Dear design office,

We buy field equipment for regional mapping offices, forest services and the national grid operator. We will shortly tender for a fixed-wing survey drone that takes off and lands vertically, complete with its flight case. The framework covers about 100 a year.

It must work from level clearings of 6 m by 4 m, cruise at 100 km/h and stay up for eight hours with its own day zoom camera, thermal camera and rangefinder. These must see all round the horizon and straight down. Allow four minutes of hover in each flight, and gusts of 3 g.

On other days it carries 10 kg for two hours, as two existing sensor pods of 5 kg. Each pod is held from above by two M6 threads 200 mm apart, with a five-pole M12 connector midway.

Two people should have it ready in half an hour with hand keys. Packed, it must fit 1.85 x 0.85 x 0.45 m and weigh under 70 kg, so that four people can carry it. Our depots swap parts, so any outer wing must fit any aircraft. It stands in the sun all day and flies in light rain.

The crews are not electricians. Our chargers are for 52 V sets, and nothing on board may exceed 60 V DC. It must be possible to stop everything from outside, without reaching into turning blades.

We aim at 60,000 euros for each complete set, and can fund no more than 80,000 euros of tooling for the airframe. We know you as a workshop for plastic sheet and light metal, with no laminating room and nobody trained to lay up carbon or glass. Please design for that.

Kind regards,
Joint Purchasing Office, Field Equipment

## Design

**Eight hours aloft, four minutes in hover**

I start with a budget of 33 kg for the dry aircraft. With 10 kg of pods and 2 kg of fuel it takes off at 45 kg. At a lift-to-drag ratio near 10 it has 44 N of drag; at 28 m/s and with propeller losses that asks about 2 kW.

Eight hours at 2 kW is 16 kWh. Lithium packs at 169 Wh/kg would weigh 95 kg, so cruise runs on petrol. At 0.4 kg/kWh the engine burns 0.8 kg an hour, and 10 litres (7.4 kg) last about nine hours.

Hover is the opposite: 7 to 9 kW for minutes. An engine for both jobs would need about four times the power that cruise needs. I therefore separate them: four electric rotors lift, and an 80 cc engine of 4.5 kW pushes. Tilting rotors would save dead weight in cruise, but they tie both jobs to one power source again.

**Rotors on the tail booms**

A pusher engine leaves the nose free for cameras, and then the tail needs two booms. These also carry the rotors, so no extra arms are needed. The rotor axes lie 1,466 mm apart across and 1,290 mm along. Their 762 mm discs clear the wing by 119 mm in front and 79 mm behind. The rear discs pass the tail's leading edge by only some 34 mm; whether flexing booms and blades leave enough must be worked out.

The middle of the four rotors is at y = 125. The pods hang there too, so they don't shift the balance, and the tank lies around the same point.

**Landing on the belly**

The cameras must see below the pod, yet survive landing. A fixed ball would need legs, which stand in its view and take room in the case. Instead the ball travels 125 mm on a screw and two rods, and the aircraft lands on a printed belly pad.

The price is paid at the propeller. Its 560 mm disc reaches 168 mm below the pad. A propeller that cleared the ground would be only 223 mm across. The starter-generator therefore starts the engine in the climb, and parks the blades level before landing. The autopilot is to block ignition and cranking from power-up until the aircraft has climbed 10 m, and again once the blades are parked. If parking fails, touchdown is too late: a blade can strike 168 mm before the pad lands. The height for that cut, and what an upright blade does to the landing, must be worked out. On a stand, a service command lifts the block for one start. The block is to be tested before the first flight.

**4.6 m of wing in a 1.85 m case**

Half the span is 2.3 m, so a two-piece wing is too long. Three pieces work: a centre wing of 1,580 mm and outer panels of about 1,514 mm, in a case 1,629 mm long inside. The joiners come out for packing.

Each boom arm slides on a spigot with two lands, and two draw latches hold it. The play of 0.05 mm over 52 mm moves the motor by under 0.5 mm either way.

**Skins without laminates**

Carbon shells would be lightest, but this shop can't lay them up. Injection tools for skins 1.4 m long would use up the tooling money. Formed sheet needs only a plug for each shape, so wing, tail and pod are formed in ASA, which stands sunlight. Wing skins are 0.9 mm thick (1 mm under the outer panels) on laser-cut plywood ribs. Rigid foam is poured in to keep the thin skins from buckling.

Parts with awkward shapes, such as winglets, control surfaces and tail roots, are printed in PA12 and need no tools. Tubes, fittings and plates are aluminium. Bolt holes are drilled in jigs, so that outer wings can be swapped.

**The bending path**

The centre spar is a 31.75 mm square tube with a 1.4 mm wall. At the pod, with a full tank and no pods, the lift outside is 215 N per g at 0.99 m. Less 50 N of boom at 0.68 m, that leaves 179 N m per g, or 540 N m at 3 g. The spar alone (1,647 mm³) would see 328 MPa and yield at about 240. With a second tube bonded inside (3,232 mm³ together) it sees 167 MPa.

That doubler ends 580 mm out, just short of the joiner. From there outward a flight with pods is the worse case, as the wing lifts more: at 49 kg the spar alone has 330 N m, which gives 200 MPa. This is the highest stress in the wing's tubes. The joiner at the wing break carries 280 N m at 159 MPa. Beyond it, bought carbon strips carry the bending, bonded to aluminium splice plates.

**Torque at each axis**

- *Lift rotors:* 110 N each at 45 kg asks about 4.0 N m, and 120 N at 49 kg asks 4.4. A motor with a stack of 18 mm is rated at 4.0 and would fall 0.4 short. I therefore take a stack of 22 mm: 4.0 x 22/18 is 4.9 N m, of which I count on 4.8. The four weigh 0.4 kg more, which adds less than 0.05 N m. The controllers' 80 A limit the peak to 7 N m. At 5,200 rpm each gives some 186 N, about 1.5 times the weight at 49 kg. Two ball bearings in each motor carry it.
- *Pusher:* even at 5,000 rpm, 2 kW asks only 3.8 N m, against 6 rated. Four rubber isolators carry the engine.
- *Control surfaces:* at 170 km/h an aileron needs 0.3 x 1,370 Pa x 0.042 m² x 0.07 m = 1.2 N m, against a peak of 2.4. In cruise it needs 0.4, against 0.8 rated. The ruddervators need much the same.
- *Turret lift:* about 1.8 kg at 3 g is 53 N, against 80 N.
- *Pan and tilt:* pan turns about 1.2 kg at a radius of some 50 mm. To reach 60 degrees a second in 0.2 s it needs 0.016 N m of its 0.2. Tilt has 0.06 N m, and 0.7 kg that is 3 mm out of balance takes 0.02, or 0.06 at 3 g, where its peak is 0.12.
- *Throttle:* the butterfly is balanced about its shaft, so the 0.2 N m servo works mainly against friction.

**Current, fuel and leads**

Two seven-cell packs in series give 52 V, and 58.8 V when full. Their heavy leads lie side by side and end in one anti-spark plug at a sealed distribution unit. From there the lift current goes up into the wing, behind the spar and down to each boom. Every rotor has its own 80 A fuse. Plugs at arms, wings and tail hang on slack leads, so they are mated in the open.

A plywood frame separates the packs and electric boxes from the tank. Insulated leads to wing, pump and engine still pass above and beside the tank, so there the separation is missed. Closed conduits must keep them off tank and hoses. The wing's leads clear the tank by only 3 mm, and the ignition unit's supply lead shares a grommet in the firewall with fuel and vent hoses. New ways for these leads and room for the conduits are to be worked out. Fuel, vent and filler hoses all leave by the cap on top. Motors, controllers, engine, servos, cameras, autopilot and latches are bought.

**Building and servicing**

Tray, shelf and turret are built onto their frames on the bench, then bonded into the belly before the pod's top closes it. The tank slides in from behind, followed by the firewall and engine, and comes out the same way. Servos sit on screwed covers. Hinge wires draw out once a wing panel or the tail apex is off.

In the field there are four M6, eight M5 and two M4 screws, eight boom latches, four hatch latches, two wing latches and two tail knobs. Four of the M5 screws hold the pusher propeller, which is too wide for the pod's place in the case and comes off for packing.

**Check against the brief**

- *Clearing of 6 x 4 m:* met for size, at 4.6 x 2.4 m. That leaves 0.7 m at each wing tip, so landing accuracy in wind is to be tested.
- *Cruise at 100 km/h, eight hours:* to be tested. The estimate is nine hours. It leaves out the electrics: up to 6 A x 52 V = 0.3 kW more brings it down to eight, with no reserve. Their mean load must be worked out, and the tank enlarged if need be.
- *10 kg for two hours:* to be tested. The parts add up to about 37 kg dry, 4 kg over my budget, because sheet and aluminium replace laminate. Take-off is then near 49 kg, and hover asks 4.4 N m of the motors' rated 4.8. At 0.8 x 49/45 = 0.87 kg an hour, 2 kg of fuel last 2.3 hours, or two with 0.3 kW for the electrics. The pods' drag shortens this further, so more fuel is needed; how much is to be worked out.
- *Four minutes of hover:* to be tested. At 49 kg, 16 Ah at about 170 A lasts 5.6 minutes.
- *Camera view:* met straight down. Missed directly astern, where the propeller crosses the view. Is a slight turn to look there acceptable? The pod isn't tall enough for a ball that travels below the disc.
- *3 g:* to be tested. The spar reaches 200 MPa, below its yield at about 240, but the bonded wing root must be proof-loaded.
- *Pod interface:* met for threads and connector. The booms' undersides are only 158 mm above the ground, so the height of the existing pods is still to be checked, and so is whether the connector's 8 V supply and CAN suit them.
- *Packed size:* met for the closed case, at 1,670 x 770 x 388 mm over handles, wheels and corners. How the parts stack inside is still to be tried.
- *Packed mass:* about 62 kg by estimate, to be weighed. My budget was 56 kg.
- *Ready in half an hour:* to be tested. Thread lock on the propeller's four screws would have to set first, so they have a locking patch, which holds at once. A screw that turns in by hand is replaced. I allow a minute for each of the 14 screws, and 20 seconds for each of 14 latches, two knobs, 11 connectors and six blanking plugs. That is 14 + 11 = 25 minutes for one person, and two share it.
- *Wings that swap:* to be tested.
- *Sun and light rain:* to be tested. The hatch is sealed and the bolt holes in the wing are plugged, but the turret's opening and the vents stay open, and the lift motors' windings are only coated. How hot the packs get in the pod is also to be measured.
- *52 V sets, 60 V limit:* met for the packs and all they feed directly, at 58.8 V. Not shown for the generator: if the contactor opens while it charges, the line may rise above 60 V, so its voltage limit must be settled. Missed in the shielded ignition unit and its lead to the spark plug, which carry the spark's high voltage. The petrol engine can't run without it: may it be exempt?
- *Outside stop:* missed. The button on the nose cuts lift power, ignition and fuel pump. It is about 0.2 m from the nearest blade circle, but the hand goes in between the two front rotors to reach it. It must move to a wing tip, over 1 m outside the blade circles. That costs wires in the wing plug and a bulge in the printed winglet, as the tip is only 24 mm thick. The plug's free pins, the wires' way past the outer servo and the shape of the bulge are to be worked out. The button also leaves the turret's motors live, as they are fed ahead of the contactor; it must cut them too.
- *No laminating:* met. The only carbon parts are bought.
- *Price and tooling:* not costed, which must be done before the tender. Formed skins, printed fittings and stock tube serve both.

Three trade-offs remain. The engine can run on the ground only on a stand. The control surfaces have no mass balance, so flutter must be cleared in steps. The belly pad is 124 mm wide, so the aircraft leans on uneven ground. Feet under the four boom arms must steady it; their drag, their place in the cameras' view and their room in the case are to be worked out.

**Blades near hands, leads near petrol**

The model that follows doesn't yet have the stop button at the wing tip, the turret's cut-off, the feet or the conduits. These four hold up its release. The view astern and the spark await the buyer's answer.

design.py (build123d, millimetres) builds the pieces and their assembly, and ends with product, the parts list, where each made piece names the folder of its shop programs. Part 1 of 6:

FILE: design.py
"""The nose points to -y, the left wing to +x."""
import math
from functools import cache

from build123d import *


BOND = 0.15  # glue line
PLY, THICK_PLY = 3, 6

# Wing
WING_Y, WING_Z = -20, 620  # leading edge of the centre section
ROOT_CHORD, TIP_CHORD, SWEEP = 330, 176, 180
WING_FOIL = (0.13, 0.025)  # thickness and camber over chord
TRAILING_EDGE, SKIN = 1.4, 0.9  # half the edge's thickness, and the skins' wall
PANEL_SKINS = {1: SKIN, -1: 1}  # upper and lower; the lower skin of an outer panel has the bays
NOSE_LAP, CORE_DUCT = 11, 11  # how far back the strip inside a leading edge reaches, and the cable way through the foam
CENTRE_HALF, PANEL_GAP, PANEL_SPAN, DIHEDRAL = 790, 1.5, 1380, 2.4
WINGLET_FLAT, WINGLET_R, WINGLET_ANGLE, WINGLET_PLUG, WINGLET_WALL = 12, 80, 50, 18, 1.3
WINGLET_ROWS = [(0, 180, 176), (12, 182, 175), (35, 188, 170), (58, 198, 162), (82, 212, 151), (112, 233, 135), (142, 258, 114), (165, 281, 93), (176, 300, 72)]  # run, leading edge, chord
SPAR_Y, SPAR_Z, SPAR_BOX, SPAR_WALL, SOCKET_LENGTH = 92, 4, 31.75, 1.4, 222  # from the leading edge
JOINER_BOX, JOINER_WALL, JOINER_LEG, JOINER_R, JOINER_BOLT = 28.575, 2, 200, 500, 120
DOUBLER_HALF, PACKING_H, PACKING_WINDOWS = 580, 25.4, ((84, 136), (139, 200))
SPLICE_T, SPLICE_END, SPLICE_SCREWS, SPLICE_TAPS, SOCKET_SCREW_PITCH, COAX_S, COAX_WAY = 3.04, 276, (60, 212), (20, 10), 15, 255, 8  # plates on both sides of the outer panel's web
CAP_AT, CAP_W, CAP_T, CAP_LENGTH = 0.36, 12, 2, 1352  # spar of the outer panel
HARD_RIB_T, CENTRE_RIBS, ROOT_POCKET, RECEIVER_S = 16, (220, 390, 560), 110, 520
WING_BOLT_X, WING_BOLT_Y, BOLT_SEAT_Z, FOOT_SEAT_Z, FOOT_D, FOOT_H = 50, (45, 245), 8, -2, 12, 17
DUCT_Y, DUCT_Z, DUCT_D, WING_INLET_X = 145, 6, 24, 21  # cable way behind the spar
DOWEL_Y, DOWEL_Z, DOWEL_D, WING_PLUG_D, PLUG_WAY, BOLT_WAY = 205, 8, 8, 16, 20, 12
WING_LATCH_Y = 220
PITOT_S, PITOT_DROP, PITOT_TIP, PITOT_LENGTH, PITOT_D, PITOT_HOSE_Y, PITOT_PINS = 585, 18.5, -118, 275, 8, 190, (122, 200)
AERIAL_S, AERIAL_Y = 170, 66
SENSOR_AT, SENSOR_SIZE = (612, 206), (26, 18, 9)

# Control surfaces and their servos
AILERON_HINGE, AILERON_START, AILERON_SPAN, AILERON_HORNS = 0.75, 161, 594, (544, 565)
LUG_GAP, SHROUD, HINGE_WIRE, WIRE_LEG, WIRE_BEND, SURFACE_WALL, TONGUE_H = 1.5, 6, 2, 11, 3, 1, 8.5
HINGE_TUBE, TUBE_SEAT, HINGE_BUSH, BUSH_HOLE = (2.05, 2.5), 2.8, (2.03, 3.5, 3), 3.75  # bore, outside and length; both are bonded in line, with the wire through them
PUSHROD, SERVO_T, WING_ARM, TAIL_ARM, LINK_PIN, HORN_T, HORN_R, CLEVIS_W = 49, 15, 15, 22, 2, 3, 3.6, 6
SERVO_BAY, SLOT_W = ((-51, 17), (-12, 30)), 9  # openings in the skins, about the servo's arm
PIN_WAYS = (5.5, 0)  # the inner servo's arm ends below the skin, so its slot is this much wider for the pin
COVER_T, PAD_T, SERVO_SCREWS = 1.21, 2.66, ((-11, 21), (-33, -4))
PAD_X, PAD_SIZE, PAD_EDGE, PAD_PITCH, SERVO_RIBS = (-46, 12), (24, 40), 4.5, 30, (-64, 30)  # the pads that take a cover's screws, and the ribs that carry them

# Tail
TAIL_Y, TAIL_CHORD, TAIL_ANGLE, APEX_R = 1170, 250, 38, 40
TAIL_FOIL = (0.10, 0)
TAIL_START, RUDDER_SPAN, RUDDER_HINGE, RUDDER_HORN = 36, 413, 0.66, 27
TAIL_SPAR_Y, TAIL_SPAR_D, TAIL_SPAR_WALL, TAIL_SPAR_ENDS, TAIL_SPAR_SCREW, TAIL_DUCT_Y = 66, 15.875, 1, (-6, 897), 887, 92
TAIL_VENTS, VENT_D, SPAR_PLUG = ((160, 130), (620, 130), (860, 130)), 3.5, (13.6, 20)
TAIL_POD_Y, TAIL_POD_END, TAIL_POD_D, KNOB_AT = 1110, 1500, 34, 26
SPIGOT_D, SPIGOT_WALL, SPIGOT_IN, SPIGOT_OUT, TAIL_PLUG_D = 25.4, 5, 50, 55, 18

# Booms and lift rotors
BOOM_X, BOOM_Z, BOOM_D, BOOM_WALL = 733, 570, 66.675, 1.2
BOOM_BREAKS = (-8, 258)
ARM_LENGTH, MOTOR_AT, ESC_AT, NOSE_LENGTH = 580, 512, 372, 52
COUPLING_D, COUPLING_BORE, COUPLING_IN, COUPLING_OUT, BULKHEAD_T, BULKHEAD_BORE, UNDERCUT = 64, 49.5, 41, 62, 15, 40, (57, -2)
LANDS, LAND_W, LAND_PLAY = (60, 53), 10, 0.05  # the arm's sleeve bears on the spigot at its root and at its tip
CLOCK_AT, CLOCK_PIN, KEEPER_RIVETS, RIVET_HOLE, PAYLOAD_SOCKET_D = 5, (5, 10), (26, 36), 3.3, 12
LATCH_SCREWS, PILOT = (-7, -19), 2.4  # along the arm from its break
ESC_WINDOW, ESC_WINDOW_R, ESC_SCREWS, LEAD_AT, LEAD_D, KEY_HOLE = (37, 88), 4.5, 52, -29, 11, 8
SEAT_D, SEAT_FOOT, SEAT_TOP, BACKING_Z, BACKING_SIZE = 76, 23, 37, 22, 42
MOTOR_D, MOTOR_H, MOTOR_PCD = 88, 40, 40
ROTOR_PITCH, ROTOR_HUB, ROTOR_PCD, CLAMP_D, CLAMP_T = 267, 12, 23, 36, 2.66
ROTOR_ROWS = [(12, 34, 9), (32, 36, 9), (60, 50, 8), (100, 72, 8), (150, 76, 7), (210, 67, 5.5), (270, 54, 4), (325, 38, 3), (362, 24, 2), (381, 10, 1)]  # radius, chord, thickness
PARKED = (2, 1, -6, 3)  # degrees off the boom: front left, front right, rear left, rear right

# Pod
NOSE_Y, POD_END, CHINE_Z, POD_WALL = -800, 360, 516, 1.6
POD_ROWS = [(0, 0, 0), (52, 42, 32), (96, 86, 66), (132, 128, 95), (155, 157, 115), (161, 165, 126), (155, 156, 128), (141, 141, 127), (123, 126, 116)]  # half width, crown, keel
POD_FULL, POD_LEAN = 2.8, {1: 0.26, -1: 0.18}  # how full the sections are, and how the sides lean in from the chine
DECK_Z, DECK_SLOPE, DECK_FLANGE, DECK_END, DECK_SEAM, SADDLE_W = 596, 2.5, 16, 340, 0.9, 22
HATCH_GAP, SEAL_D, HATCH_LATCHES, STUD_PITCH, STUD_DROP, STUD_HOLE = 4, 6, (-560, -190), 36, 17, 6.5
HATCH_END, HATCH_END_R = [(140, -41.5), (89.5, -24), (20, 114)], 28  # plan of the tongue that lies over the wing
FAIRING_Y, REAR_DECK_SCREW_Y, COIL_Y = 180, 322, 334
VENT_AT, VENT_HOLE = (-664, 448), 10  # y and z on both sides of the nose
STOP_AT, STOP_HOLE, DRAIN_Y, DRAIN_D = (-610, 543), 16.5, -85, 6  # the stop button is on the left side
CHINE_LAP, CHINE_T, COLLAR_LAP, COLLAR_T = 12, 1.5, 25, 3  # strips inside the pod's seam, and the ring that the firewall is screwed to
PAD_Y, PAD_HALF, PAD_SCREWS, PAD_GRIP = (-60, 270), 62, (-30, 240), 6
NOSE_FRAME_Y, TURRET_FRAME_Y, TANK_FRAME_Y, CRADLES, FIREWALL_T = -650, -399, -109, (0, 200), 3.04
RAIL_W, RAIL_H, RAIL_WALL, RAIL_BLOCK = 25.4, 19.05, 3.175, (17.462, 53, 14.287)
TANK_Y, TANK_Z, TANK_HALF, TANK_R, TANK_WALL, TANK_STRAPS = (-100, 305), (412, 580), 96, 60, 3, (-37, 170)  # 10 litres; the front strap lies ahead of the wing, under its harness
NECK_Y, NECK_D, NECK_BORE, NECK_H, NECK_PITCH, TANK_STOP_X, LOOM_WAY = 215, 38, 25, 12, 3, 28, (126, 534)
TRAY_T, TRAY_HALF, TRAY_Z, TRAY_LIP, TRAY_TABS, TRAY_TAB_W = 1.9, 100, 424, 16, (-60, 60), 30
PACK_SIZE, PACK_PAD, PACKS, PACK_STRAPS, STRAP_W, STRAP_T = (190, 76, 84), 3, (-350, -274), (-55, 55), 20, 1.2
SHELF_Z, SHELF_HALF, SHELF_FRONT, SHELF_LIP, SHELF_SCREWS = 490, 128, -228, 24, ((-105, 14), (105, 14))
BOXES = {"Generator controller": (-58, (68, 84, 34)), "Engine controller": (14, (56, 84, 26)), "Data radio": (72, (40, 84, 22))}  # x and size
BOX_Y, BOX_LUG = -171, 48
BOARD_SIZE, BOARD_HOLES, BOARD_AT, BOARD_POST = (120, 90), (112, 82), (-64, -176), 8
BOARD_PLUGS = {"supply": (-51, 0), "turret": (51, 28), "engine": (51, 12), "radio": (51, 0), "autopilot": (51, -28)}
AUTOPILOT_AT, REGULATOR_AT = (34, -176), (90, -176)
AUTOPILOT_SIZE, AUTOPILOT_PAD = (56, 90, 24), 4
FULL_VOLTS = 58.8  # two packs of seven cells
PDU_SIZE, PDU_LUG, PDU_Z, ARMING_X, ARMING_SIZE = (52, 194, 40), 106, 574, 70, (42, 20, 34)  # the power distribution unit, and the packs' plug (QS10)
REGULATOR_SIZE, REGULATOR_LUG = (40, 55, 18), 34
ROOT_PLUG_AT, ROOT_PLUG_SIZE = (40, 620), (56, 24, 26)  # x and z in the tank frame

# Turret, about the middle of its ball
TURRET_Y, TURRET_Z, TURRET_STROKE, TURRET_OPENING = -530, 478, 125, 156
BALL_R, BALL_HALF, BALL_WALL, BALL_SPLIT, BALL_FACE, BALL_SCREWS = 72, 46, 2, -30, -50, (72, 88)
CAMERA_Z, CAMERA_PLATE_T, CAMERA_PLATE, GIMBAL_BOX, GIMBAL_BOX_Y = -23, 2.66, (84, 80), (36, 24, 8), 28
WINDOWS = {"Day window": (-13, CAMERA_Z + 30, 38), "Infrared window": (26, CAMERA_Z + 14, 22), "Rangefinder window": (0, CAMERA_Z - 11, 13)}  # x, z, diameter
CAMERA_SCREWS = {"Day camera": ((-25, -20), (-25, 25)), "Infrared camera": ((26, -25), (26, 5)), "Rangefinder": ((0, -24), (0, 4))}
CHEEK_X, CHEEK_T, CHEEK_R, CHEEK_POCKET, CHEEK_SEAT, CHEEK_TOP, TILT_PCD, TILT_HUB_PCD, CHEEK_SCREWS = 48, 20, 24, (38, 12), (20.98, 5), 75, 29, 22, 28
CHEEK_BORE, CHEEK_RECESS, CHEEK_GROOVE, AXLE_FLANGE, AXLE_D, AXLE_SEAT = 18, ((-17, 17), (25, 58)), 2.5, (30, 4), 14.5, 12.01
BRIDGE_T, PAN_D, PAN_H, PAN_PCD, SLIP_RING_PCD, GROOVE = 6, 52, 23, 36, 18, (5, 3.5)
CARRIAGE_T, DAMPER_PITCH, DAMPER_H, TURRET_PLATE_T = 7.94, 70, 10, 3.04
CARRIAGE_Z = CHEEK_TOP + BRIDGE_T + PAN_H - DAMPER_H - CARRIAGE_T
GUIDE_Y, GUIDE_X, GUIDE_D, GUIDE_BORE, BUSH_D, BUSH_SEAT, BUSH_SPIGOT, BUSH_H = 104, 54, 7.938, 8, 14, 12, 11.8, 24
BRACKET_T, BRACKET_DEPTH, BRACKET_SCREWS, GUIDE_SEAT, NEMA17, MOTOR_PILOT, NUT_PCD = 10, 24, 32, 6, 31, 22.2, 16

# Engine
THRUST_Z, CYLINDER_Y, PUSHER_Y = 490, 520, 644
ISOLATOR_PITCH, ISOLATOR_H, ENGINE_PLATE_T, ENGINE_PITCH, PUMP_Z, PUMP_PITCH, FIREWALL_WAYS, GROMMET_D = 100, 20, 7.94, 72, 424, 50, ((0, 572), (82, 490)), 22
PUMP_FOOT, FILLER_AT, FIREWALL_SCREWS = 7, (85, 540), ((103, 470), (99, 560), (0, 406.7))
PUSHER_PITCH, PUSHER_HUB, PUSHER_PCD, PUSHER_WASHER = 406, 20, 29, (44, 4)
PUSHER_ROWS = [(12, 36, 16), (32, 36, 15), (58, 40, 12), (95, 48, 9), (140, 48, 7), (190, 41, 5), (235, 31, 3.5), (265, 21, 2), (280, 9, 1)]

# Flight case
CASE_X, CASE_Y, CASE_FOOT, CASE_SPLIT, CASE_TOP = 22, 262, 8, 260, 380
CASE_L, CASE_W, EDGING, EDGING_WALL, VALANCE = 1644, 724, 31.75, 1.5, (9.525, 25.4)
FITTING_T, CORNER_RIVET, BRACE_RIVET, LATCH_X, LATCH_RIVETS = 1.2, 45, (42, 33), 625, (64, 72)
HANDLE_Y, HANDLE_Z, LID_HANDLE_Z, HANDLE_RIVETS = 238, 195, 330, 84
RACK_T, RACK_H, RACK_PITCH, RACK_WEB = 20, 150, 560, 15
RACK_SLOTS = [(326, 135)] + [(72, 135)] * 4  # width and depth for the pod and for each arm with its rotor


# ---------------------------------------------------------------- features and places

CUT, KEEP = Mode.SUBTRACT, Mode.INTERSECT
ALONG_X, ALONG_Y, OVER = Rot(0, 90, 0), Rot(-90, 0, 0), Rot(180, 0, 0)  # turn a piece's z to +x, +y, -z
BASE = (Align.CENTER, Align.CENTER, Align.MIN)


def sin(degrees):
    return math.sin(math.radians(degrees))


def cos(degrees):
    return math.cos(math.radians(degrees))


def tan(degrees):
    return math.tan(math.radians(degrees))


def atan(rise, run=1):
    return math.degrees(math.atan2(rise, run))


def circle_of(diameter, count, start=45):
    return [(diameter / 2 * cos(start + 360 * k / count), diameter / 2 * sin(start + 360 * k / count)) for k in range(count)]


def corners(a, b):
    return [(i * a / 2, j * b / 2) for j in (-1, 1) for i in (-1, 1)]


def peg(d, a, b, mode=Mode.ADD):
    """A round boss from point a to point b."""
    way = Vector(b) - Vector(a)
    add(Solid.make_cylinder(d / 2, way.length, Plane(a, z_dir=way)), clean=mode == Mode.ADD, mode=mode)


def bore(d, a, b):
    peg(d, a, b, CUT)


def holes(d, spots, z0, z1):
    """A pattern of holes along z."""
    add([Solid.make_cylinder(d / 2, z1 - z0, Plane((x, y, z0))) for x, y in spots], mode=CUT)


def block(xs, ys, zs, r=0, mode=Mode.ADD, axis=Axis.Z):
    """A pad or pocket between these limits, its edges along the axis rounded by r."""
    xs, ys, zs = sorted(xs), sorted(ys), sorted(zs)
    box = Solid.make_box(xs[1] - xs[0], ys[1] - ys[0], zs[1] - zs[0], Plane((xs[0], ys[0], zs[0])))
    add(box.fillet(r, box.edges().filter_by(axis)) if r else box, mode=mode)


def turned(profile, axis=Axis.Z, mode=Mode.ADD):
    """Revolves (radius, length) points about z or y."""
    points = [(r, 0, h) if axis == Axis.Z else (r, h, 0) for r, h in profile]
    add(Solid.revolve(Face(Wire.make_polygon(points)), 360, axis), mode=mode)


def curve(points):
    return Edge.make_spline([Vector(p) for p in points], parameters=list(range(len(points))))


def closed(edge, *way_back):
    """A wire from a curve and the corners that lead back to its start."""
    return Wire([edge, *Wire.make_polygon([edge @ 1, *way_back, edge @ 0], close=False).edges()])


def solve(rising, low, high):
    """Where a rising function passes zero."""
    for _ in range(30):
        middle = (low + high) / 2
        low, high = (middle, high) if rising(middle) < 0 else (low, middle)
    return low


def frame(origin, x_dir, z_dir):
    return Plane(origin, x_dir=x_dir, z_dir=z_dir).location


def spot(place, x=0, y=0, z=0):
    return tuple((place * Pos(x, y, z)).position)


def way(place, x=0, y=0, z=0):
    return tuple((place * Pos(x, y, z)).position - place.position)


def twin(place, symmetric="x"):
    """The place on the other side of the aircraft, for a piece that is symmetric across that axis of its own."""
    own = Plane(place)
    origin, x_dir, z_dir = (Vector(-v.X, v.Y, v.Z) for v in (own.origin, own.x_dir, own.z_dir))
    return frame(origin, -x_dir if symmetric == "x" else x_dir, -z_dir if symmetric == "z" else z_dir)


def both(*places, symmetric="x"):
    """Each place on the left, followed by its twin on the right."""
    return [p for place in places for p in (place, twin(place, symmetric))]


def handed(side):
    """Turns the piece being built into the right-hand one."""
    if side < 0:
        mirror(about=Plane.YZ, mode=Mode.REPLACE)


# ---------------------------------------------------------------- wing sections

def foil_point(t, chord, shape, inset=0):
    """(y, z) on a NACA four-digit section: t runs from -1 (lower trailing edge) round the nose to 1."""
    def at(t):
        u = t * t
        half = 5 * shape[0] * chord * (0.2969 * abs(t) - 0.126 * u - 0.3516 * u ** 2 + 0.2843 * u ** 3 - 0.1036 * u ** 4) + TRAILING_EDGE * u
        return Vector(chord * u, 4 * shape[1] * chord * u * (1 - u) + math.copysign(half, t))
    along = (at(t + 1e-4) - at(t - 1e-4)).normalized()
    point = at(t) + Vector(along.Y, -along.X) * inset
    return min(point.X, chord - inset), point.Y


def foil_z(y, chord, face, shape=WING_FOIL, inset=0):
    """Height of the upper (1) or lower (-1) face at y behind the nose."""
    return foil_point(face * math.sqrt(y / chord), chord, shape, inset)[1]


def foil_wire(x, nose, chord, shape=WING_FOIL, inset=0, blunt=False):
    """Section across x; a blunt one stops short of nose and tail, for the room in a thin piece."""
    points = [(x, nose + y, z) for y, z in (foil_point(k / 14, chord, shape, inset) for k in range(-14, 15))]
    if blunt:
        return Wire([curve(points[1:11]), Edge.make_line(points[10], points[18]), curve(points[18:-1]), Edge.make_line(points[-2], points[1])])
    return closed(curve(points))


def panel_row(s):
    """Leading edge and chord at s along the outer panel."""
    return SWEEP * s / PANEL_SPAN, ROOT_CHORD + (TIP_CHORD - ROOT_CHORD) * s / PANEL_SPAN


def panel_body(s0, s1, inset=0):
    return Solid.make_loft([foil_wire(s, *panel_row(s), inset=inset) for s in (s0, s1)], ruled=True)


def straight_body(x0, x1, chord=ROOT_CHORD, shape=WING_FOIL, inset=0):
    return Solid.extrude(Face(foil_wire(x0, 0, chord, shape, inset)), (x1 - x0, 0, 0))


def hinge_of(chord, at, shape):
    """Centre (y, z) and radius of a control surface's round nose."""
    top, bottom = (foil_z(at * chord, chord, face, shape) for face in (1, -1))
    return at * chord, (top + bottom) / 2, (top - bottom) / 2 - 0.1


def aileron_hinge(s):
    nose, chord = panel_row(s)
    y, z, _ = hinge_of(chord, AILERON_HINGE, WING_FOIL)
    return Vector(s, nose + y, z)


def surface_wire(x, nose, chord, at, shape, inset=0):
    """Section of a control surface: a round nose and two flats to the trailing edge."""
    y, z, r = hinge_of(chord, at, shape)
    centre, run = Vector(x, nose + y, z), Vector(0, chord - y, -z)
    aft, wedge = run.normalized(), math.degrees(math.asin((r - TRAILING_EDGE) / run.length))
    up = Vector(0, -aft.Z, aft.Y)
    top, bottom = (centre + (aft * sin(wedge) + up * (k * cos(wedge))) * (r - inset) for k in (1, -1))
    end, edge = centre + run - aft * (2 * inset), TRAILING_EDGE - inset * (1 - 2 * sin(wedge))
    return closed(Edge.make_three_point_arc(top, centre - aft * (r - inset), bottom), end - up * edge, end + up * edge)


def cap_point(s, face, below=0):
    """Middle of the spar cap's face, just inside the upper (1) or lower (-1) skin."""
    nose, chord = panel_row(s)
    return Vector(s, nose + CAP_AT * chord, foil_z(CAP_AT * chord, chord, face) - face * (SKIN + 1.5 * BOND + below))


def rear_spar_y(s):
    """Middle of the web that closes the wing ahead of the ailerons."""
    return aileron_hinge(s).Y - hinge_of(panel_row(s)[1], AILERON_HINGE, WING_FOIL)[2] - 2 - PLY / 2


def web_y(s, layers=0):
    """Plan of the outer panel's spar web, or of a face this far behind its middle."""
    return cap_point(s, 1).Y + layers * math.hypot(1, cap_point(1, 1).Y - cap_point(0, 1).Y)


def duct_point(s):
    nose, chord = panel_row(s)
    return s, nose + 0.46 * chord, WING_FOIL[1] * chord


def foil_slope(y, chord, face, shape=WING_FOIL):
    return (foil_z(y + 5, chord, face, shape) - foil_z(y - 5, chord, face, shape)) / 10


def linkage(hinge, chord, at, shape, arm, taper=0, skin=SKIN):
    """Places of servo, output and pushrod for the horn at this hinge: arm and horn are the short sides of a parallelogram."""
    y, z, _ = hinge_of(chord, at, shape)
    middle = sum(SERVO_BAY[1]) / 2
    slope = foil_slope(y - PUSHROD + middle, chord, -1, shape)
    rise = foil_z(y - PUSHROD + middle, chord, -1, shape) - middle * slope + skin + 0.18 + SERVO_T / 2 - z
    shaft = hinge * Pos(0, -math.sqrt(PUSHROD ** 2 - rise ** 2), rise)
    rod = hinge * Pos(0, 0, arm) * Rot(-math.degrees(math.asin(rise / PUSHROD)), 0, 0)
    return {"hinge": hinge, "servo": shaft * Rot(atan(slope), -taper, 0), "output": shaft * Rot(0 if arm > 0 else 180, 0, 0), "rod": rod}


def wing_linkage(s):
    hinge = frame(aileron_hinge(s), HINGE_AXIS, HINGE_AXIS.cross(Vector(0, 1, 0)))
    return linkage(hinge, panel_row(s + sum(SERVO_BAY[0]) / 2)[1], AILERON_HINGE, WING_FOIL, WING_ARM, taper=0.2, skin=PANEL_SKINS[-1])


def aileron_linkage(k):
    return wing_linkage(AILERON_STARTS[k] + AILERON_HORNS[k])


def wing_bays():
    """Places of the two servos and of the satellite receiver, each on a cover of its own."""
    return [link["servo"] for link in (aileron_linkage(0), aileron_linkage(1), wing_linkage(RECEIVER_S))]


def rudder_linkage(k):
    return linkage(Pos(RUDDER_STARTS[k] + RUDDER_HORN, RUDDER_Y, 0) * Rot(0, 180, 0), TAIL_CHORD, RUDDER_HINGE, TAIL_FOIL, -TAIL_ARM)


CENTRE = Pos(0, WING_Y, WING_Z)
PANEL = CENTRE * Pos(CENTRE_HALF + PANEL_GAP, 0, 0) * Rot(0, -DIHEDRAL, 0)
TAIL = Pos(BOOM_X, TAIL_Y, BOOM_Z) * Rot(0, TAIL_ANGLE - 180, 0)  # x up the left panel, z to its inner face
BOOM = Pos(BOOM_X, 0, BOOM_Z)
TURRET = Pos(0, TURRET_Y, TURRET_Z)
TAIL_LENGTH = BOOM_X / cos(TAIL_ANGLE)
HINGE_AXIS = (aileron_hinge(PANEL_SPAN) - aileron_hinge(0)).normalized()
AILERON_STARTS = (AILERON_START, AILERON_START + AILERON_SPAN + PLY + 2 * LUG_GAP)
AILERON_END = AILERON_STARTS[1] + AILERON_SPAN
HINGE_RIBS = (*(s - LUG_GAP - PLY / 2 for s in AILERON_STARTS), AILERON_END + LUG_GAP + PLY / 2)
PANEL_RIBS = tuple(s + (HINGE_RIBS[1] - HINGE_RIBS[0]) * k / 3 for s in HINGE_RIBS[:2] for k in (1, 2))  # each carries a hinge on its tongue
BAY_RIBS = tuple(AILERON_STARTS[k] + AILERON_HORNS[k] + x for k in (0, 1) for x in SERVO_RIBS)[:3]  # the tip rib is the fourth
COVER_SCREWS = [(x, sum(SERVO_BAY[1]) / 2 + k * PAD_PITCH / 2) for x in PAD_X for k in (-1, 1)]
RUDDER_STARTS = (TAIL_START + PLY + LUG_GAP, TAIL_START + 2 * PLY + 3 * LUG_GAP + RUDDER_SPAN)
TAIL_END = RUDDER_STARTS[1] + RUDDER_SPAN + LUG_GAP + PLY
TAIL_HINGE_RIBS = (TAIL_START + PLY / 2, RUDDER_STARTS[1] - LUG_GAP - PLY / 2, TAIL_END - PLY / 2)
TAIL_RIBS = tuple(s + RUDDER_SPAN / 2 for s in RUDDER_STARTS)
TAIL_BAY_RIBS = tuple(s + RUDDER_HORN - SERVO_RIBS[0] for s in RUDDER_STARTS)
RUDDER_Y, _, RUDDER_R = hinge_of(TAIL_CHORD, RUDDER_HINGE, TAIL_FOIL)
TAIL_WEB_Y = RUDDER_Y - RUDDER_R - 2 - PLY / 2
BOOM_R, BOOM_BORE = BOOM_D / 2, BOOM_D - 2 * BOOM_WALL
MID_LENGTH = BOOM_BREAKS[1] - BOOM_BREAKS[0]
BOOM_BOLT = BOOM_BREAKS[0] - WING_Y - WING_BOLT_Y[0]  # along the arm from its break
CONE_LENGTH = TAIL_POD_Y - BOOM_BREAKS[1] - ARM_LENGTH
RAIL_Z = WING_Z + FOOT_SEAT_Z - FOOT_H
FIREWALL_Y, FIREWALL_FRONT = POD_END - FIREWALL_T / 2, POD_END - FIREWALL_T
RAIL_ENDS = (TANK_FRAME_Y - THICK_PLY / 2, FIREWALL_FRONT)
ENGINE_Y = POD_END + ISOLATOR_H + ENGINE_PLATE_T
LID_Z = CASE_TOP - EDGING_WALL
WING_BOLTS = [(side * x, y) for x in (WING_BOLT_X, BOOM_X) for y in WING_BOLT_Y for side in (1, -1)]
JOINER_BOLT_X = CENTRE_HALF + PANEL_GAP - JOINER_BOLT


# ---------------------------------------------------------------- pod surface

def pod_row(t):
    """Half width, crown and keel at t, which runs from nose to firewall; the rows crowd toward the nose."""
    rows = [[-v for v in POD_ROWS[1]], *POD_ROWS, [2 * b - a for a, b in zip(*POD_ROWS[-2:])]]
    k = min(int(t * (len(POD_ROWS) - 1)), len(POD_ROWS) - 2)
    f = t * (len(POD_ROWS) - 1) - k
    return [b + f * (c - a + f * (2 * a - 5 * b + 4 * c - d + f * (3 * (b - c) + d - a))) / 2 for a, b, c, d in zip(*rows[k:k + 4])]


def pod_surface(y, angle, half=1):
    """Point and outward normal of the top (1) or belly (-1); angle runs from the left chine (0) to the right (180)."""
    def at(t, angle):
        width, crown, keel = pod_row(t)
        r = (abs(cos(angle)) ** POD_FULL + abs(sin(angle)) ** POD_FULL) ** (-1 / POD_FULL)
        rise = r * sin(angle)
        return Vector(width * r * cos(angle) * (1 - POD_LEAN[half] * rise), NOSE_Y + (POD_END - NOSE_Y) * t * t, CHINE_Z + rise * (crown if half > 0 else -keel))
    t = math.sqrt((y - NOSE_Y) / (POD_END - NOSE_Y))
    point = at(t, angle)
    return point, (at(t + 1e-5, angle) - point).cross(at(t, angle + 1e-3) - point).normalized() * half


def pod_line(y, half, inset=0):
    return [point - normal * inset for point, normal in (pod_surface(y, 180 * k / 24, half) for k in range(25))]


@cache
def pod_body(half, inset=0, past=0, skirt=2):
    """The top or the belly as a solid, set in by inset, with a skirt beyond the chine."""
    sections, count = [], 28
    for k in range(count + 1):
        line = pod_line(NOSE_Y + (POD_END + past - NOSE_Y) * (0.012 + 0.988 * (k / count) ** 1.15) ** 2, half, inset)
        if k in (0, count):
            line = [Vector(p.X, line[6].Y, p.Z) for p in line]
        sections.append(closed(curve(line), *(Vector(p.X, p.Y, CHINE_Z - half * skirt) for p in (line[-1], line[0]))))
    return Solid.make_loft(sections)


def deck_z(y):
    return DECK_Z + y * tan(DECK_SLOPE)


def deck_plane(above=0):
    return Plane((0, 0, DECK_Z + above), x_dir=(1, 0, 0), z_dir=(0, -sin(DECK_SLOPE), cos(DECK_SLOPE)))


def pod_at(y, z, inset=0, half=1):
    """Point and normal on the left side of the pod's top (1) or belly (-1) at height z."""
    def place(angle):
        point, normal = pod_surface(y, angle, half)
        return point - normal * inset, normal
    return place(solve(lambda angle: half * (place(angle)[0].Z - z), 0, 90))


def deck_edge(end, above=0, inset=0):
    """The left half of the line in which the deck meets the pod's side, from the nose to y = end."""
    def crown(y):
        point, normal = pod_surface(y, 90)
        return point - normal * inset
    start = solve(lambda y: crown(y).Z - deck_z(y) - above, NOSE_Y + 1, NOSE_Y + 200)
    stations = [start + (end - start) * (k / 18) ** 2.4 for k in range(1, 19)]
    return [Vector(0, *tuple(crown(start))[1:]), *(pod_at(y, deck_z(y) + above, inset)[0] for y in stations)]


def frame_wire(y, thickness, inset=0):
    """Outline of a frame that stands at y inside the pod, drawn at y = 0."""
    def line(half):
        points = []
        for k in range(1, 24):
            point, normal = pod_surface(y, 180 * k / 24, half)
            flat = Vector(normal.X, 0, normal.Z)
            points.append(point - Vector(0, y, 0) - flat * ((POD_WALL + BOND + inset + thickness / 2 * abs(normal.Y)) / flat.length ** 2))
        return curve(points[::half])
    top, belly = line(1), line(-1)
    return Wire([top, Edge.make_line(top @ 1, belly @ 0), belly, Edge.make_line(belly @ 1, top @ 0)])


def crown_z(y):
    return pod_surface(y, 90)[0].Z


def across(points):
    return [Vector(-p.X, p.Y, p.Z) for p in points]


def blade_body(rows, pitch, hand):
    """One propeller blade along x from rows of radius, chord and thickness; hand 1 lifts toward +z when it turns anticlockwise."""
    sections = []
    for r, chord, thick in rows:
        angle = atan(pitch, 2 * math.pi * r) * min(1, max(r - 30, 0) / 60)
        flat = [(chord * (0.42 - u * u), chord * 0.14 * u * u * (1 - u * u) + 1.3 * thick * u * (1 - u * u) + 0.4 * u) for u in (k / 6 for k in range(-6, 7))]
        sections.append(closed(curve([(r, hand * (a * cos(angle) - b * sin(angle)), a * sin(angle) + b * cos(angle)) for a, b in flat])))
    return Solid.make_loft(sections)


# ---------------------------------------------------------------- centre wing

def keep_half(face):
    split(bisect_by=Plane.XY.offset(face * BOND / 2), keep=Keep.TOP if face > 0 else Keep.BOTTOM)


def centre_skin_holes(face):
    """(x, y, diameter) of the holes for bolts, feet and cables."""
    if face > 0:
        return [(x, y, BOLT_WAY) for x, y in WING_BOLTS] + [(side * JOINER_BOLT_X, SPAR_Y, BOLT_WAY) for side in (1, -1)]
    return [(x, y, FOOT_D + 1) for x, y in WING_BOLTS] + [(side * x, DUCT_Y, DUCT_D) for x in (WING_INLET_X, BOOM_X) for side in (1, -1)]


def make_centre_skin(face):
    with BuildPart() as skin:
        add(straight_body(-CENTRE_HALF, CENTRE_HALF))
        add(straight_body(-CENTRE_HALF - 1, CENTRE_HALF + 1, inset=SKIN), mode=CUT)
        keep_half(face)
        for x, y, d in centre_skin_holes(face):
            holes(d, [(x, y)], -40, 40)
    return skin.part


def make_spar(length, bolts=(), box=SPAR_BOX, wall=SPAR_WALL):
    """Square tube along x, with holes for the joiner's bolts."""
    with BuildPart() as spar:
        with BuildSketch(Plane.YZ):
            Rectangle(box, box)
            Rectangle(box - 2 * wall, box - 2 * wall, mode=CUT)
        extrude(amount=length / 2, both=True)
        for x in bolts:
            holes(5.5, [(x, 0)], 0, box)
    return spar.part


def make_spar_doubler():
    """Bonded inside the centre spar, where the wing bends most."""
    return make_spar(2 * DOUBLER_HALF, box=JOINER_BOX, wall=JOINER_WALL)


def make_centre_spar():
    return make_spar(2 * CENTRE_HALF, (-JOINER_BOLT_X, JOINER_BOLT_X))


def make_joiner_socket():
    """Beyond the joiner's end two screws hold its rear wall to the packing; they are set through holes in the front wall."""
    with BuildPart() as socket:
        add(make_spar(SOCKET_LENGTH))
        holes(5.5, [(JOINER_BOLT - SOCKET_LENGTH / 2, 0)], -SPAR_BOX, SPAR_BOX)  # right through, so that it serves both wings
        for s, z in SOCKET_SCREWS:
            for d, y in ((4.5, SPAR_BOX), (8.5, -SPAR_BOX)):
                bore(d, (s - SOCKET_LENGTH / 2, 0, z), (s - SOCKET_LENGTH / 2, y, z))
    return socket.part


JOINER_NUTS = (Pos(-JOINER_BOLT, 0, 0), Pos(0, 0, -SPAR_Z) * Rot(0, -DIHEDRAL, 0) * Pos(JOINER_BOLT, 0, SPAR_Z))


def make_joiner():
    """Square tube, kinked to the dihedral; one bolt in each leg holds it in the spar and in the socket."""
    with BuildPart() as joiner:
        with BuildLine(Plane.XZ) as path:
            FilletPolyline((-JOINER_LEG, 0), (0, 0), (JOINER_LEG * cos(DIHEDRAL), JOINER_LEG * sin(DIHEDRAL)), radius=JOINER_R)
        with BuildSketch(Plane.YZ.offset(-JOINER_LEG)):
            Rectangle(JOINER_BOX, JOINER_BOX)
            Rectangle(JOINER_BOX - 2 * JOINER_WALL, JOINER_BOX - 2 * JOINER_WALL, mode=CUT)
        sweep(path=path.line)
        for place in JOINER_NUTS:
            with Locations(place * Pos(0, 0, JOINER_BOX / 2)):
                CounterSinkHole(3.5, 4.3, JOINER_WALL + 1, 90)  # rivet nut M5
    return joiner.part


def rib_blank(thickness, nose=0, chord=ROOT_CHORD, shape=WING_FOIL, start=None, end=None):
    """A rib across x that fills the skins between start and end."""
    extrude(Face(foil_wire(-thickness / 2, nose, chord, shape, SKIN + BOND)), thickness, dir=(1, 0, 0))
    block((-20, 20), (start or nose - 1, end or nose + 0.92 * chord), (-50, 50), mode=KEEP)


def cross_hole(d, y, z=0):
    bore(d, (-20, y, z), (20, y, z))


def cross_slot(ys, d, z):
    block((-20, 20), ys, (z - d / 2, z + d / 2), d / 2 - 1, CUT, Axis.X)


def spar_hole():
    half = SPAR_BOX / 2 + BOND
    block((-20, 20), (SPAR_Y - half, SPAR_Y + half), (SPAR_Z - half, SPAR_Z + half), mode=CUT)


def make_centre_rib():
    with BuildPart() as rib:
        rib_blank(PLY, start=NOSE_LAP + 0.5)
        spar_hole()
        cross_slot((22, 66), 18, 4)
        cross_slot((DUCT_Y - 24, DUCT_Y + 24), DUCT_D, DUCT_Z + 1)
        cross_slot((182, 232), 14, 7)
    return rib.part


def make_end_rib():
    """Closes the centre section; holds the socket and takes the outer panel's dowel."""
    with BuildPart() as rib:
        rib_blank(THICK_PLY)
        spar_hole()
        cross_hole(WING_PLUG_D + 0.5, DUCT_Y, DUCT_Z - 0.2)
        cross_hole(DOWEL_D + 0.5, DOWEL_Y, DOWEL_Z - 0.2)
    return rib.part


def make_hard_rib():
    """Takes the two bolts of the pod or of a boom to the spar."""
    with BuildPart() as rib:
        rib_blank(HARD_RIB_T, start=WING_BOLT_Y[0] - 20, end=WING_BOLT_Y[1] + 20)
        spar_hole()
        for k in (1, -1):
            z = SPAR_Z + k * (SPAR_BOX / 2 + BOND - 3)
            block((-20, 20), (SPAR_Y - SPAR_BOX / 2 - 4, SPAR_Y + SPAR_BOX / 2 + 4), (z - 3, z + 3), 2.9, CUT, Axis.X)  # clears the spar's corners
        for y in WING_BOLT_Y:
            block((-20, 20), (y - 9, y + 9), (BOLT_SEAT_Z, 50), 3, CUT, Axis.X)
            block((-20, 20), (y - 9, y + 9), (-50, FOOT_SEAT_Z), 3, CUT, Axis.X)
        block((-20, 20), (DUCT_Y - 18, DUCT_Y + 18), (-50, DUCT_Z + 8), 8, CUT, Axis.X)
        cross_slot((178, 222), 16, 6.5)
        holes(6.6, [(0, y) for y in WING_BOLT_Y], -20, 20)
    return rib.part


def make_wing_foot():
    with BuildPart() as foot:
        Cylinder(FOOT_D / 2, FOOT_H, align=BASE)
        chamfer(foot.edges().filter_by(GeomType.CIRCLE), 0.3)
        holes(6.6, [(0, 0)], 0, FOOT_H)
    return foot.part


# Where a strip runs along its leading edge, the chord at each end, and the section
NOSE_STRIPS = {"centre": ((THICK_PLY + 0.5 - CENTRE_HALF, CENTRE_HALF - THICK_PLY - 0.5), (ROOT_CHORD, ROOT_CHORD), WING_FOIL),
               "panel": ((THICK_PLY + 2, (HINGE_RIBS[2] - 3) * math.hypot(1, SWEEP / PANEL_SPAN)), (panel_row(THICK_PLY + 2)[1], panel_row(HINGE_RIBS[2] - 3)[1]), WING_FOIL),
               "tail": ((TAIL_START + 0.5, TAIL_END - 0.5), (TAIL_CHORD, TAIL_CHORD), TAIL_FOIL)}


def nose_body(kind, inset, back, past=0):
    """The front of the section, square to the leading edge, from the nose to y = back."""
    ends, chords, shape = NOSE_STRIPS[kind]
    squeeze = cos(atan(SWEEP, PANEL_SPAN)) if kind == "panel" else 1

    def section(x, chord):
        reach = math.sqrt(back / squeeze / chord)
        return closed(curve([(x, y * squeeze, z) for y, z in (foil_point(reach * k / 8, chord, shape, inset) for k in range(-8, 9))]))
    return Solid.make_loft([section(x + k * past, chord) for x, k, chord in zip(ends, (-1, 1), chords)], ruled=True)


def make_nose_strip(kind, side=1):
    """Lies inside the leading edge and laps both skins."""
    with BuildPart() as strip:
        add(nose_body(kind, SKIN + BOND, NOSE_LAP + 3))
        add(nose_body(kind, 2 * SKIN + BOND, NOSE_LAP + 5, past=1), mode=CUT)
        split(bisect_by=Plane.XZ.offset(-NOSE_LAP))
        handed(side)
    return strip.part


def rib_gaps(stations, thickness=PLY):
    for s in stations:
        block((s - thickness / 2 - BOND, s + thickness / 2 + BOND), (-1, 400), (-50, 50), mode=CUT)


def make_centre_core():
    """Rigid foam that rises between the ribs as the skins are closed in their jig; waxed cores keep the ways for cables and dowels free."""
    end = CENTRE_HALF - THICK_PLY - BOND
    with BuildPart() as core:
        add(straight_body(-end, end, inset=SKIN + BOND))
        block((-end, end), (NOSE_LAP + 0.5, 0.92 * ROOT_CHORD), (-50, 50), mode=KEEP)
        block((-end, end), (SPAR_Y - SPAR_BOX / 2 - BOND, SPAR_Y + SPAR_BOX / 2 + BOND), (-50, 50), mode=CUT)
        bore(DUCT_D + 2, (-end, DUCT_Y, DUCT_Z), (end, DUCT_Y, DUCT_Z))
        for side in (1, -1):
            rib_gaps([side * x for x in CENTRE_RIBS])
            rib_gaps([side * WING_BOLT_X, side * BOOM_X], HARD_RIB_T)
            for x in (WING_INLET_X, BOOM_X):
                block((side * x - 15, side * x + 15), (DUCT_Y - 15, DUCT_Y + 15), (-50, DUCT_Z + 2), mode=CUT)
            bore(DOWEL_D + 2, (side * (end - 8), DOWEL_Y, DOWEL_Z), (side * end, DOWEL_Y, DOWEL_Z))
    return core.part


# ---------------------------------------------------------------- outer panels

def notch_outline():
    """Plan of the cut-out that the ailerons fill."""
    ends = (HINGE_RIBS[0] - 0.5, HINGE_RIBS[2] + 0.5)
    return [(ends[0], 360), *((s, aileron_hinge(s).Y - SHROUD) for s in ends), (ends[1], 360)]


def plan_of(place, xs, ys):
    return [spot(place, x, y)[:2] for x, y in ((xs[0], ys[0]), (xs[1], ys[0]), (xs[1], ys[1]), (xs[0], ys[1]))]


def bay_outline(servo):
    return plan_of(servo * Pos(0, 0, -SERVO_T / 2), *SERVO_BAY)


def panel_openings(face):
    """Plans of the ailerons' notch and of the pushrod slots (top) or the bays (bottom)."""
    if face > 0:
        return [notch_outline(), *(plan_of(aileron_linkage(k)["hinge"], (-SLOT_W / 2, SLOT_W / 2 + PIN_WAYS[k]), (-PUSHROD - 11, 2)) for k in (0, 1))]
    return [notch_outline(), *(bay_outline(bay) for bay in wing_bays())]


def panel_skin_holes(face, side):
    if face > 0:
        return [(JOINER_BOLT, SPAR_Y, BOLT_WAY)]
    return [(PITOT_S, PITOT_HOSE_Y, 8), *((PITOT_S, y, 6.2) for y in PITOT_PINS)] + [(AERIAL_S, AERIAL_Y, 6.5)] * (side > 0)  # SMA


def rout(outlines):
    """Openings right through, with the cutter's corners."""
    with BuildSketch() as plan:
        for outline in outlines:
            with BuildLine():
                FilletPolyline(*outline, radius=2.5, close=True)
            make_face()
    extrude(plan.sketch, 40, both=True, mode=CUT)


def make_panel_skin(face, side):
    with BuildPart() as skin:
        add(panel_body(0, PANEL_SPAN))
        rout(panel_openings(face))
        add(panel_body(-1, PANEL_SPAN + 1, PANEL_SKINS[face]), mode=CUT)
        keep_half(face)
        for x, y, d in panel_skin_holes(face, side):
            holes(d, [(x, y)], -40, 40)
        handed(side)
    return skin.part


def make_root_rib():
    hinge = aileron_hinge(THICK_PLY / 2)
    with BuildPart() as rib:
        rib_blank(THICK_PLY, *panel_row(THICK_PLY))
        spar_hole()
        cross_hole(PLUG_WAY, DUCT_Y, DUCT_Z)  # the plug is mated by hand on its flying lead, and then passes through
        cross_hole(DOWEL_D + 0.1, DOWEL_Y, DOWEL_Z)
        cross_slot((hinge.Y - 2.5, hinge.Y + WIRE_LEG + 3), 4.5, hinge.Z)  # the hinge wire's leg, which the centre wing keeps in
    return rib.part


def cap_notches(s):
    for face in (1, -1):
        cap = cap_point(s, face, CAP_T + 0.6)
        block((-20, 20), (cap.Y - CAP_W / 2 - 0.4, cap.Y + CAP_W / 2 + 0.4), (cap.Z, face * 50), mode=CUT)


SPLICE_FACE = PLY / 2 + SPLICE_T  # from the web's middle
PACKING_FRONT = SPAR_Y + SPAR_BOX / 2
SOCKET_SCREWS = [(SPLICE_SCREWS[1], k * SOCKET_SCREW_PITCH / 2) for k in (-1, 1)]


def splice_screw(s):
    """On the rear splice plate, square to the web; z = 0 is the socket's axis."""
    along = cap_point(1, 1) - cap_point(0, 1)
    return frame((s, web_y(s), 0), (along.X, along.Y, 0), (-along.Y, along.X, 0)) * Pos(0, 0, SPLICE_FACE)


def make_socket_packing():
    """Wedge between the socket and the front splice plate, bonded and screwed to both all along their overlap."""
    def wedge(s0, s1, wall=0):
        return [(s0, PACKING_FRONT + wall), (s1, PACKING_FRONT + wall), *((s, web_y(s, -SPLICE_FACE) - wall) for s in (s1, s0))]
    with BuildPart() as packing:
        with BuildSketch():
            Polygon(*wedge(THICK_PLY + 1, SOCKET_LENGTH), align=None)
            for ends in PACKING_WINDOWS:
                with BuildLine():
                    FilletPolyline(*wedge(*ends, 2.5), radius=3.5, close=True)
                make_face(mode=CUT)
        extrude(amount=PACKING_H / 2, both=True)
        for s, z in SOCKET_SCREWS:
            bore(4, (s, PACKING_FRONT, z), (s, PACKING_FRONT + 11, z))  # M4
            bore(3.3, (s, PACKING_FRONT, z), (s, PACKING_FRONT + 14, z))
        for s, depth in zip(SPLICE_SCREWS, SPLICE_TAPS):
            screw = splice_screw(s) * Pos(0, 0, -2 * SPLICE_FACE)
            bore(4, spot(screw, z=1), spot(screw, z=-depth))  # M4
            bore(3.3, spot(screw), spot(screw, z=-depth - 3))
    return packing.part


def tongue(y0, y, z):
    """Carries a hinge bush from the web at y0 back to the hinge line at (y, z)."""
    block((-PLY / 2, PLY / 2), (y0 - 1, y), (z - TONGUE_H / 2, z + TONGUE_H / 2))
    peg(TONGUE_H, (-PLY / 2, y, z), (PLY / 2, y, z))
    cross_hole(BUSH_HOLE, y, z)


def pad_notch(bay, x):
    """Seat for a cover's pad, in the rib that stands at x beside this bay."""
    middle, half = sum(SERVO_BAY[1]) / 2, PAD_SIZE[1] / 2 + 0.4
    points = [spot(bay, x, middle + k * half, z - SERVO_T / 2)[1:] for k, z in ((-1, -5), (1, -5), (1, PAD_T + BOND), (-1, PAD_T + BOND))]
    extrude(Face(Wire.make_polygon([(0, y, z) for y, z in points])), 20, dir=(1, 0, 0), both=True, mode=CUT)


def make_panel_rib(s):
    """Rib behind the spar at s. All but those beside the servos carry the hinge wire, and the last one runs from nose to tail."""
    nose, chord = panel_row(s + PLY / 2)
    hinge = aileron_hinge(s)
    start = None if s == HINGE_RIBS[2] else web_y(s + PLY / 2, SPLICE_FACE if s < SPLICE_END else PLY / 2) + BOND
    end = {HINGE_RIBS[0]: None, HINGE_RIBS[1]: hinge.Y + 7, HINGE_RIBS[2]: None}.get(s, rear_spar_y(s - PLY / 2) - PLY / 2 - BOND)
    with BuildPart() as rib:
        rib_blank(PLY, nose, chord, start=start, end=end)
        if s in HINGE_RIBS:
            cross_hole(TUBE_SEAT if s == HINGE_RIBS[0] else BUSH_HOLE, hinge.Y, hinge.Z)
        if s in PANEL_RIBS:
            tongue(end, hinge.Y, hinge.Z)
        if start:
            cap_notches(s)
            cross_hole(CORE_DUCT if s < BAY_RIBS[2] else 7, *duct_point(s)[1:])
        for k, rib_s in enumerate((*BAY_RIBS, HINGE_RIBS[2])):
            if s == rib_s:
                pad_notch(wing_bays()[k // 2], SERVO_RIBS[k % 2])
    return rib.part


def web_frame(a, b):
    """Upright frame along the plan line from a to b."""
    return frame((a[0], a[1], 0), (b[0] - a[0], b[1] - a[1], 0), (0, 0, 1))


WEB_ENDS = (THICK_PLY + 0.3, HINGE_RIBS[2] - PLY / 2 - 0.3)
REAR_SPAR_ENDS = [(a + PLY / 2 + BOND, b - PLY / 2 - BOND) for a, b in zip(HINGE_RIBS, HINGE_RIBS[1:])]


def along_web(s):
    return math.hypot(s - WEB_ENDS[0], web_y(s) - web_y(WEB_ENDS[0]))


def web_sketch(s0, s1, below):
    """Side view of the web or a splice plate between the caps, with the holes for the splice's screws and the aerial's lead."""
    with BuildSketch(Plane.XZ) as side:
        Polygon(*((along_web(s), cap_point(s, face, CAP_T + below).Z) for s, face in ((s0, -1), (s1, -1), (s1, 1), (s0, 1))), align=None)
        with Locations(*((along_web(s), SPAR_Z) for s in SPLICE_SCREWS)):
            Circle(2.25, mode=CUT)
        with Locations((along_web(COAX_S), duct_point(COAX_S)[2])):
            Circle(COAX_WAY / 2, mode=CUT)
    return side.sketch


def make_spar_web():
    with BuildPart() as web:
        extrude(web_sketch(*WEB_ENDS, 0.2), PLY / 2, both=True)
    return web.part


def make_splice_plate():
    """Two of them are bonded between the caps, one on each side of the web, and take the caps' force to the socket."""
    with BuildPart() as plate:
        extrude(web_sketch(WEB_ENDS[0] + 0.5, SPLICE_END, BOND), SPLICE_T / 2, both=True)
        for s in (30, 88, 114, 140, 184, 234):
            bore(16, (along_web(s), -SPLICE_T, duct_point(s)[2]), (along_web(s), SPLICE_T, duct_point(s)[2]))
    return plate.part

def make_rear_spar(k):
    ends = REAR_SPAR_ENDS[k]
    length = math.hypot(ends[1] - ends[0], rear_spar_y(ends[1]) - rear_spar_y(ends[0]))

    def edge(s, face):
        nose, chord = panel_row(s)
        return foil_z(rear_spar_y(s) + PLY / 2 - nose, chord, face) - face * (SKIN + BOND)
    horn = AILERON_STARTS[k] + AILERON_HORNS[k]
    with BuildPart() as spar:
        with BuildSketch(Plane.XZ):
            Polygon(*((x, edge(s, face)) for x, s, face in zip((0, length, length, 0), (*ends, *ends[::-1]), (-1, -1, 1, 1))), align=None)
            with Locations((horn + 1.4 - ends[0], edge(horn, 1))):
                Rectangle(SLOT_W, 6, mode=CUT)  # the pushrod passes
            with Locations(*((length * (s - ends[0]) / (ends[1] - ends[0]), aileron_hinge(s).Z) for s in PANEL_RIBS[2 * k:2 * k + 2])):
                Rectangle(PLY + 0.5, TONGUE_H + 0.3, mode=CUT)  # the ribs' tongues pass
        extrude(amount=PLY / 2, both=True)
    return spar.part


def make_spar_cap():
    with BuildPart() as cap:
        Box(CAP_LENGTH, CAP_W, CAP_T)
    return cap.part


def winglet_frame(run):
    """Place of the section at this run from the panel's end, round the bend and up."""
    bend = min(max(math.degrees((run - WINGLET_FLAT) / WINGLET_R), 0), WINGLET_ANGLE)
    return Pos(WINGLET_FLAT + WINGLET_R * sin(bend), 0, WINGLET_R * (1 - cos(bend))) * Rot(0, -bend, 0) * Pos(run - WINGLET_FLAT - WINGLET_R * math.radians(bend), 0, 0)


def winglet_body(inset=0):
    return Solid.make_loft([winglet_frame(run) * foil_wire(0, nose, chord, (WING_FOIL[0] * (1 - run / 400), WING_FOIL[1]), inset, blunt=inset > 0) for run, nose, chord in WINGLET_ROWS])


def make_winglet(side):
    """Hollow tip with a plug that is bonded into the skins."""
    with BuildPart() as plug:
        add(Pos(-PANEL_SPAN, 0, 0) * panel_body(PANEL_SPAN - WINGLET_PLUG, PANEL_SPAN + 1, SKIN + BOND))
        block((-30, 2), (SWEEP, SWEEP + 0.7 * TIP_CHORD), (-30, 30), mode=KEEP)
        block((-30, 0), (SWEEP + 20, SWEEP + 0.62 * TIP_CHORD), (-2.5, 10), 4, CUT, Axis.X)
    with BuildPart() as room:
        add(winglet_body(WINGLET_WALL))
        split(bisect_by=Plane.YZ.offset(2))
        split(bisect_by=Plane(winglet_frame(WINGLET_ROWS[-1][0] - 15) * Plane.YZ.location), keep=Keep.BOTTOM)
    with BuildPart() as winglet:
        add(winglet_body())
        add(room.part, mode=CUT)
        add(plug.part)
        for y in (45, 85):
            bore(10, (-1, SWEEP + y, 4), (4, SWEEP + y, 4))  # lets the powder out
        handed(side)
    return winglet.part


def control_surface(outside, inside, hinge, span, lugs, horn, arm):
    """Hollow surface along the hinge's x with end walls, a walled notch for each rib's tongue, seats for the hinge tubes, and its horn."""
    def notches(wall):
        return [hinge * Solid.make_box(PLY + 2 * (LUG_GAP + wall), 50 + SHROUD + wall, 60, Plane((x - PLY / 2 - LUG_GAP - wall, -50, -30))) for x in lugs]
    with BuildPart() as room:
        add(inside)
        add([hinge * Solid.make_box(3, 200, 60, Plane((horn - 1.5, -50, -30))), *notches(2)], mode=CUT)
    heel = (HORN_R * cos(30), arm + HORN_R * sin(30))
    with BuildSketch(Plane(hinge * Pos(horn, 0, 0) * Plane.YZ.location)) as fin:
        with BuildLine():
            Polyline((-HORN_R, arm), (1, 0), (22, 0), heel)
            ThreePointArc(heel, (0, arm + HORN_R), (-HORN_R, arm))
        make_face()
    add(outside)
    extrude(fin.sketch, HORN_T / 2, both=True)
    add([room.part, *notches(0)], mode=CUT)
    bore(TUBE_SEAT, spot(hinge, -2), spot(hinge, span + 3))
    bore(6, spot(hinge, -2, 12, -0.3), spot(hinge, span + 3, 12, -0.3))  # lets the powder out
    bore(BUSH_HOLE, spot(hinge, horn - 2, 0, arm), spot(hinge, horn + 2, 0, arm))
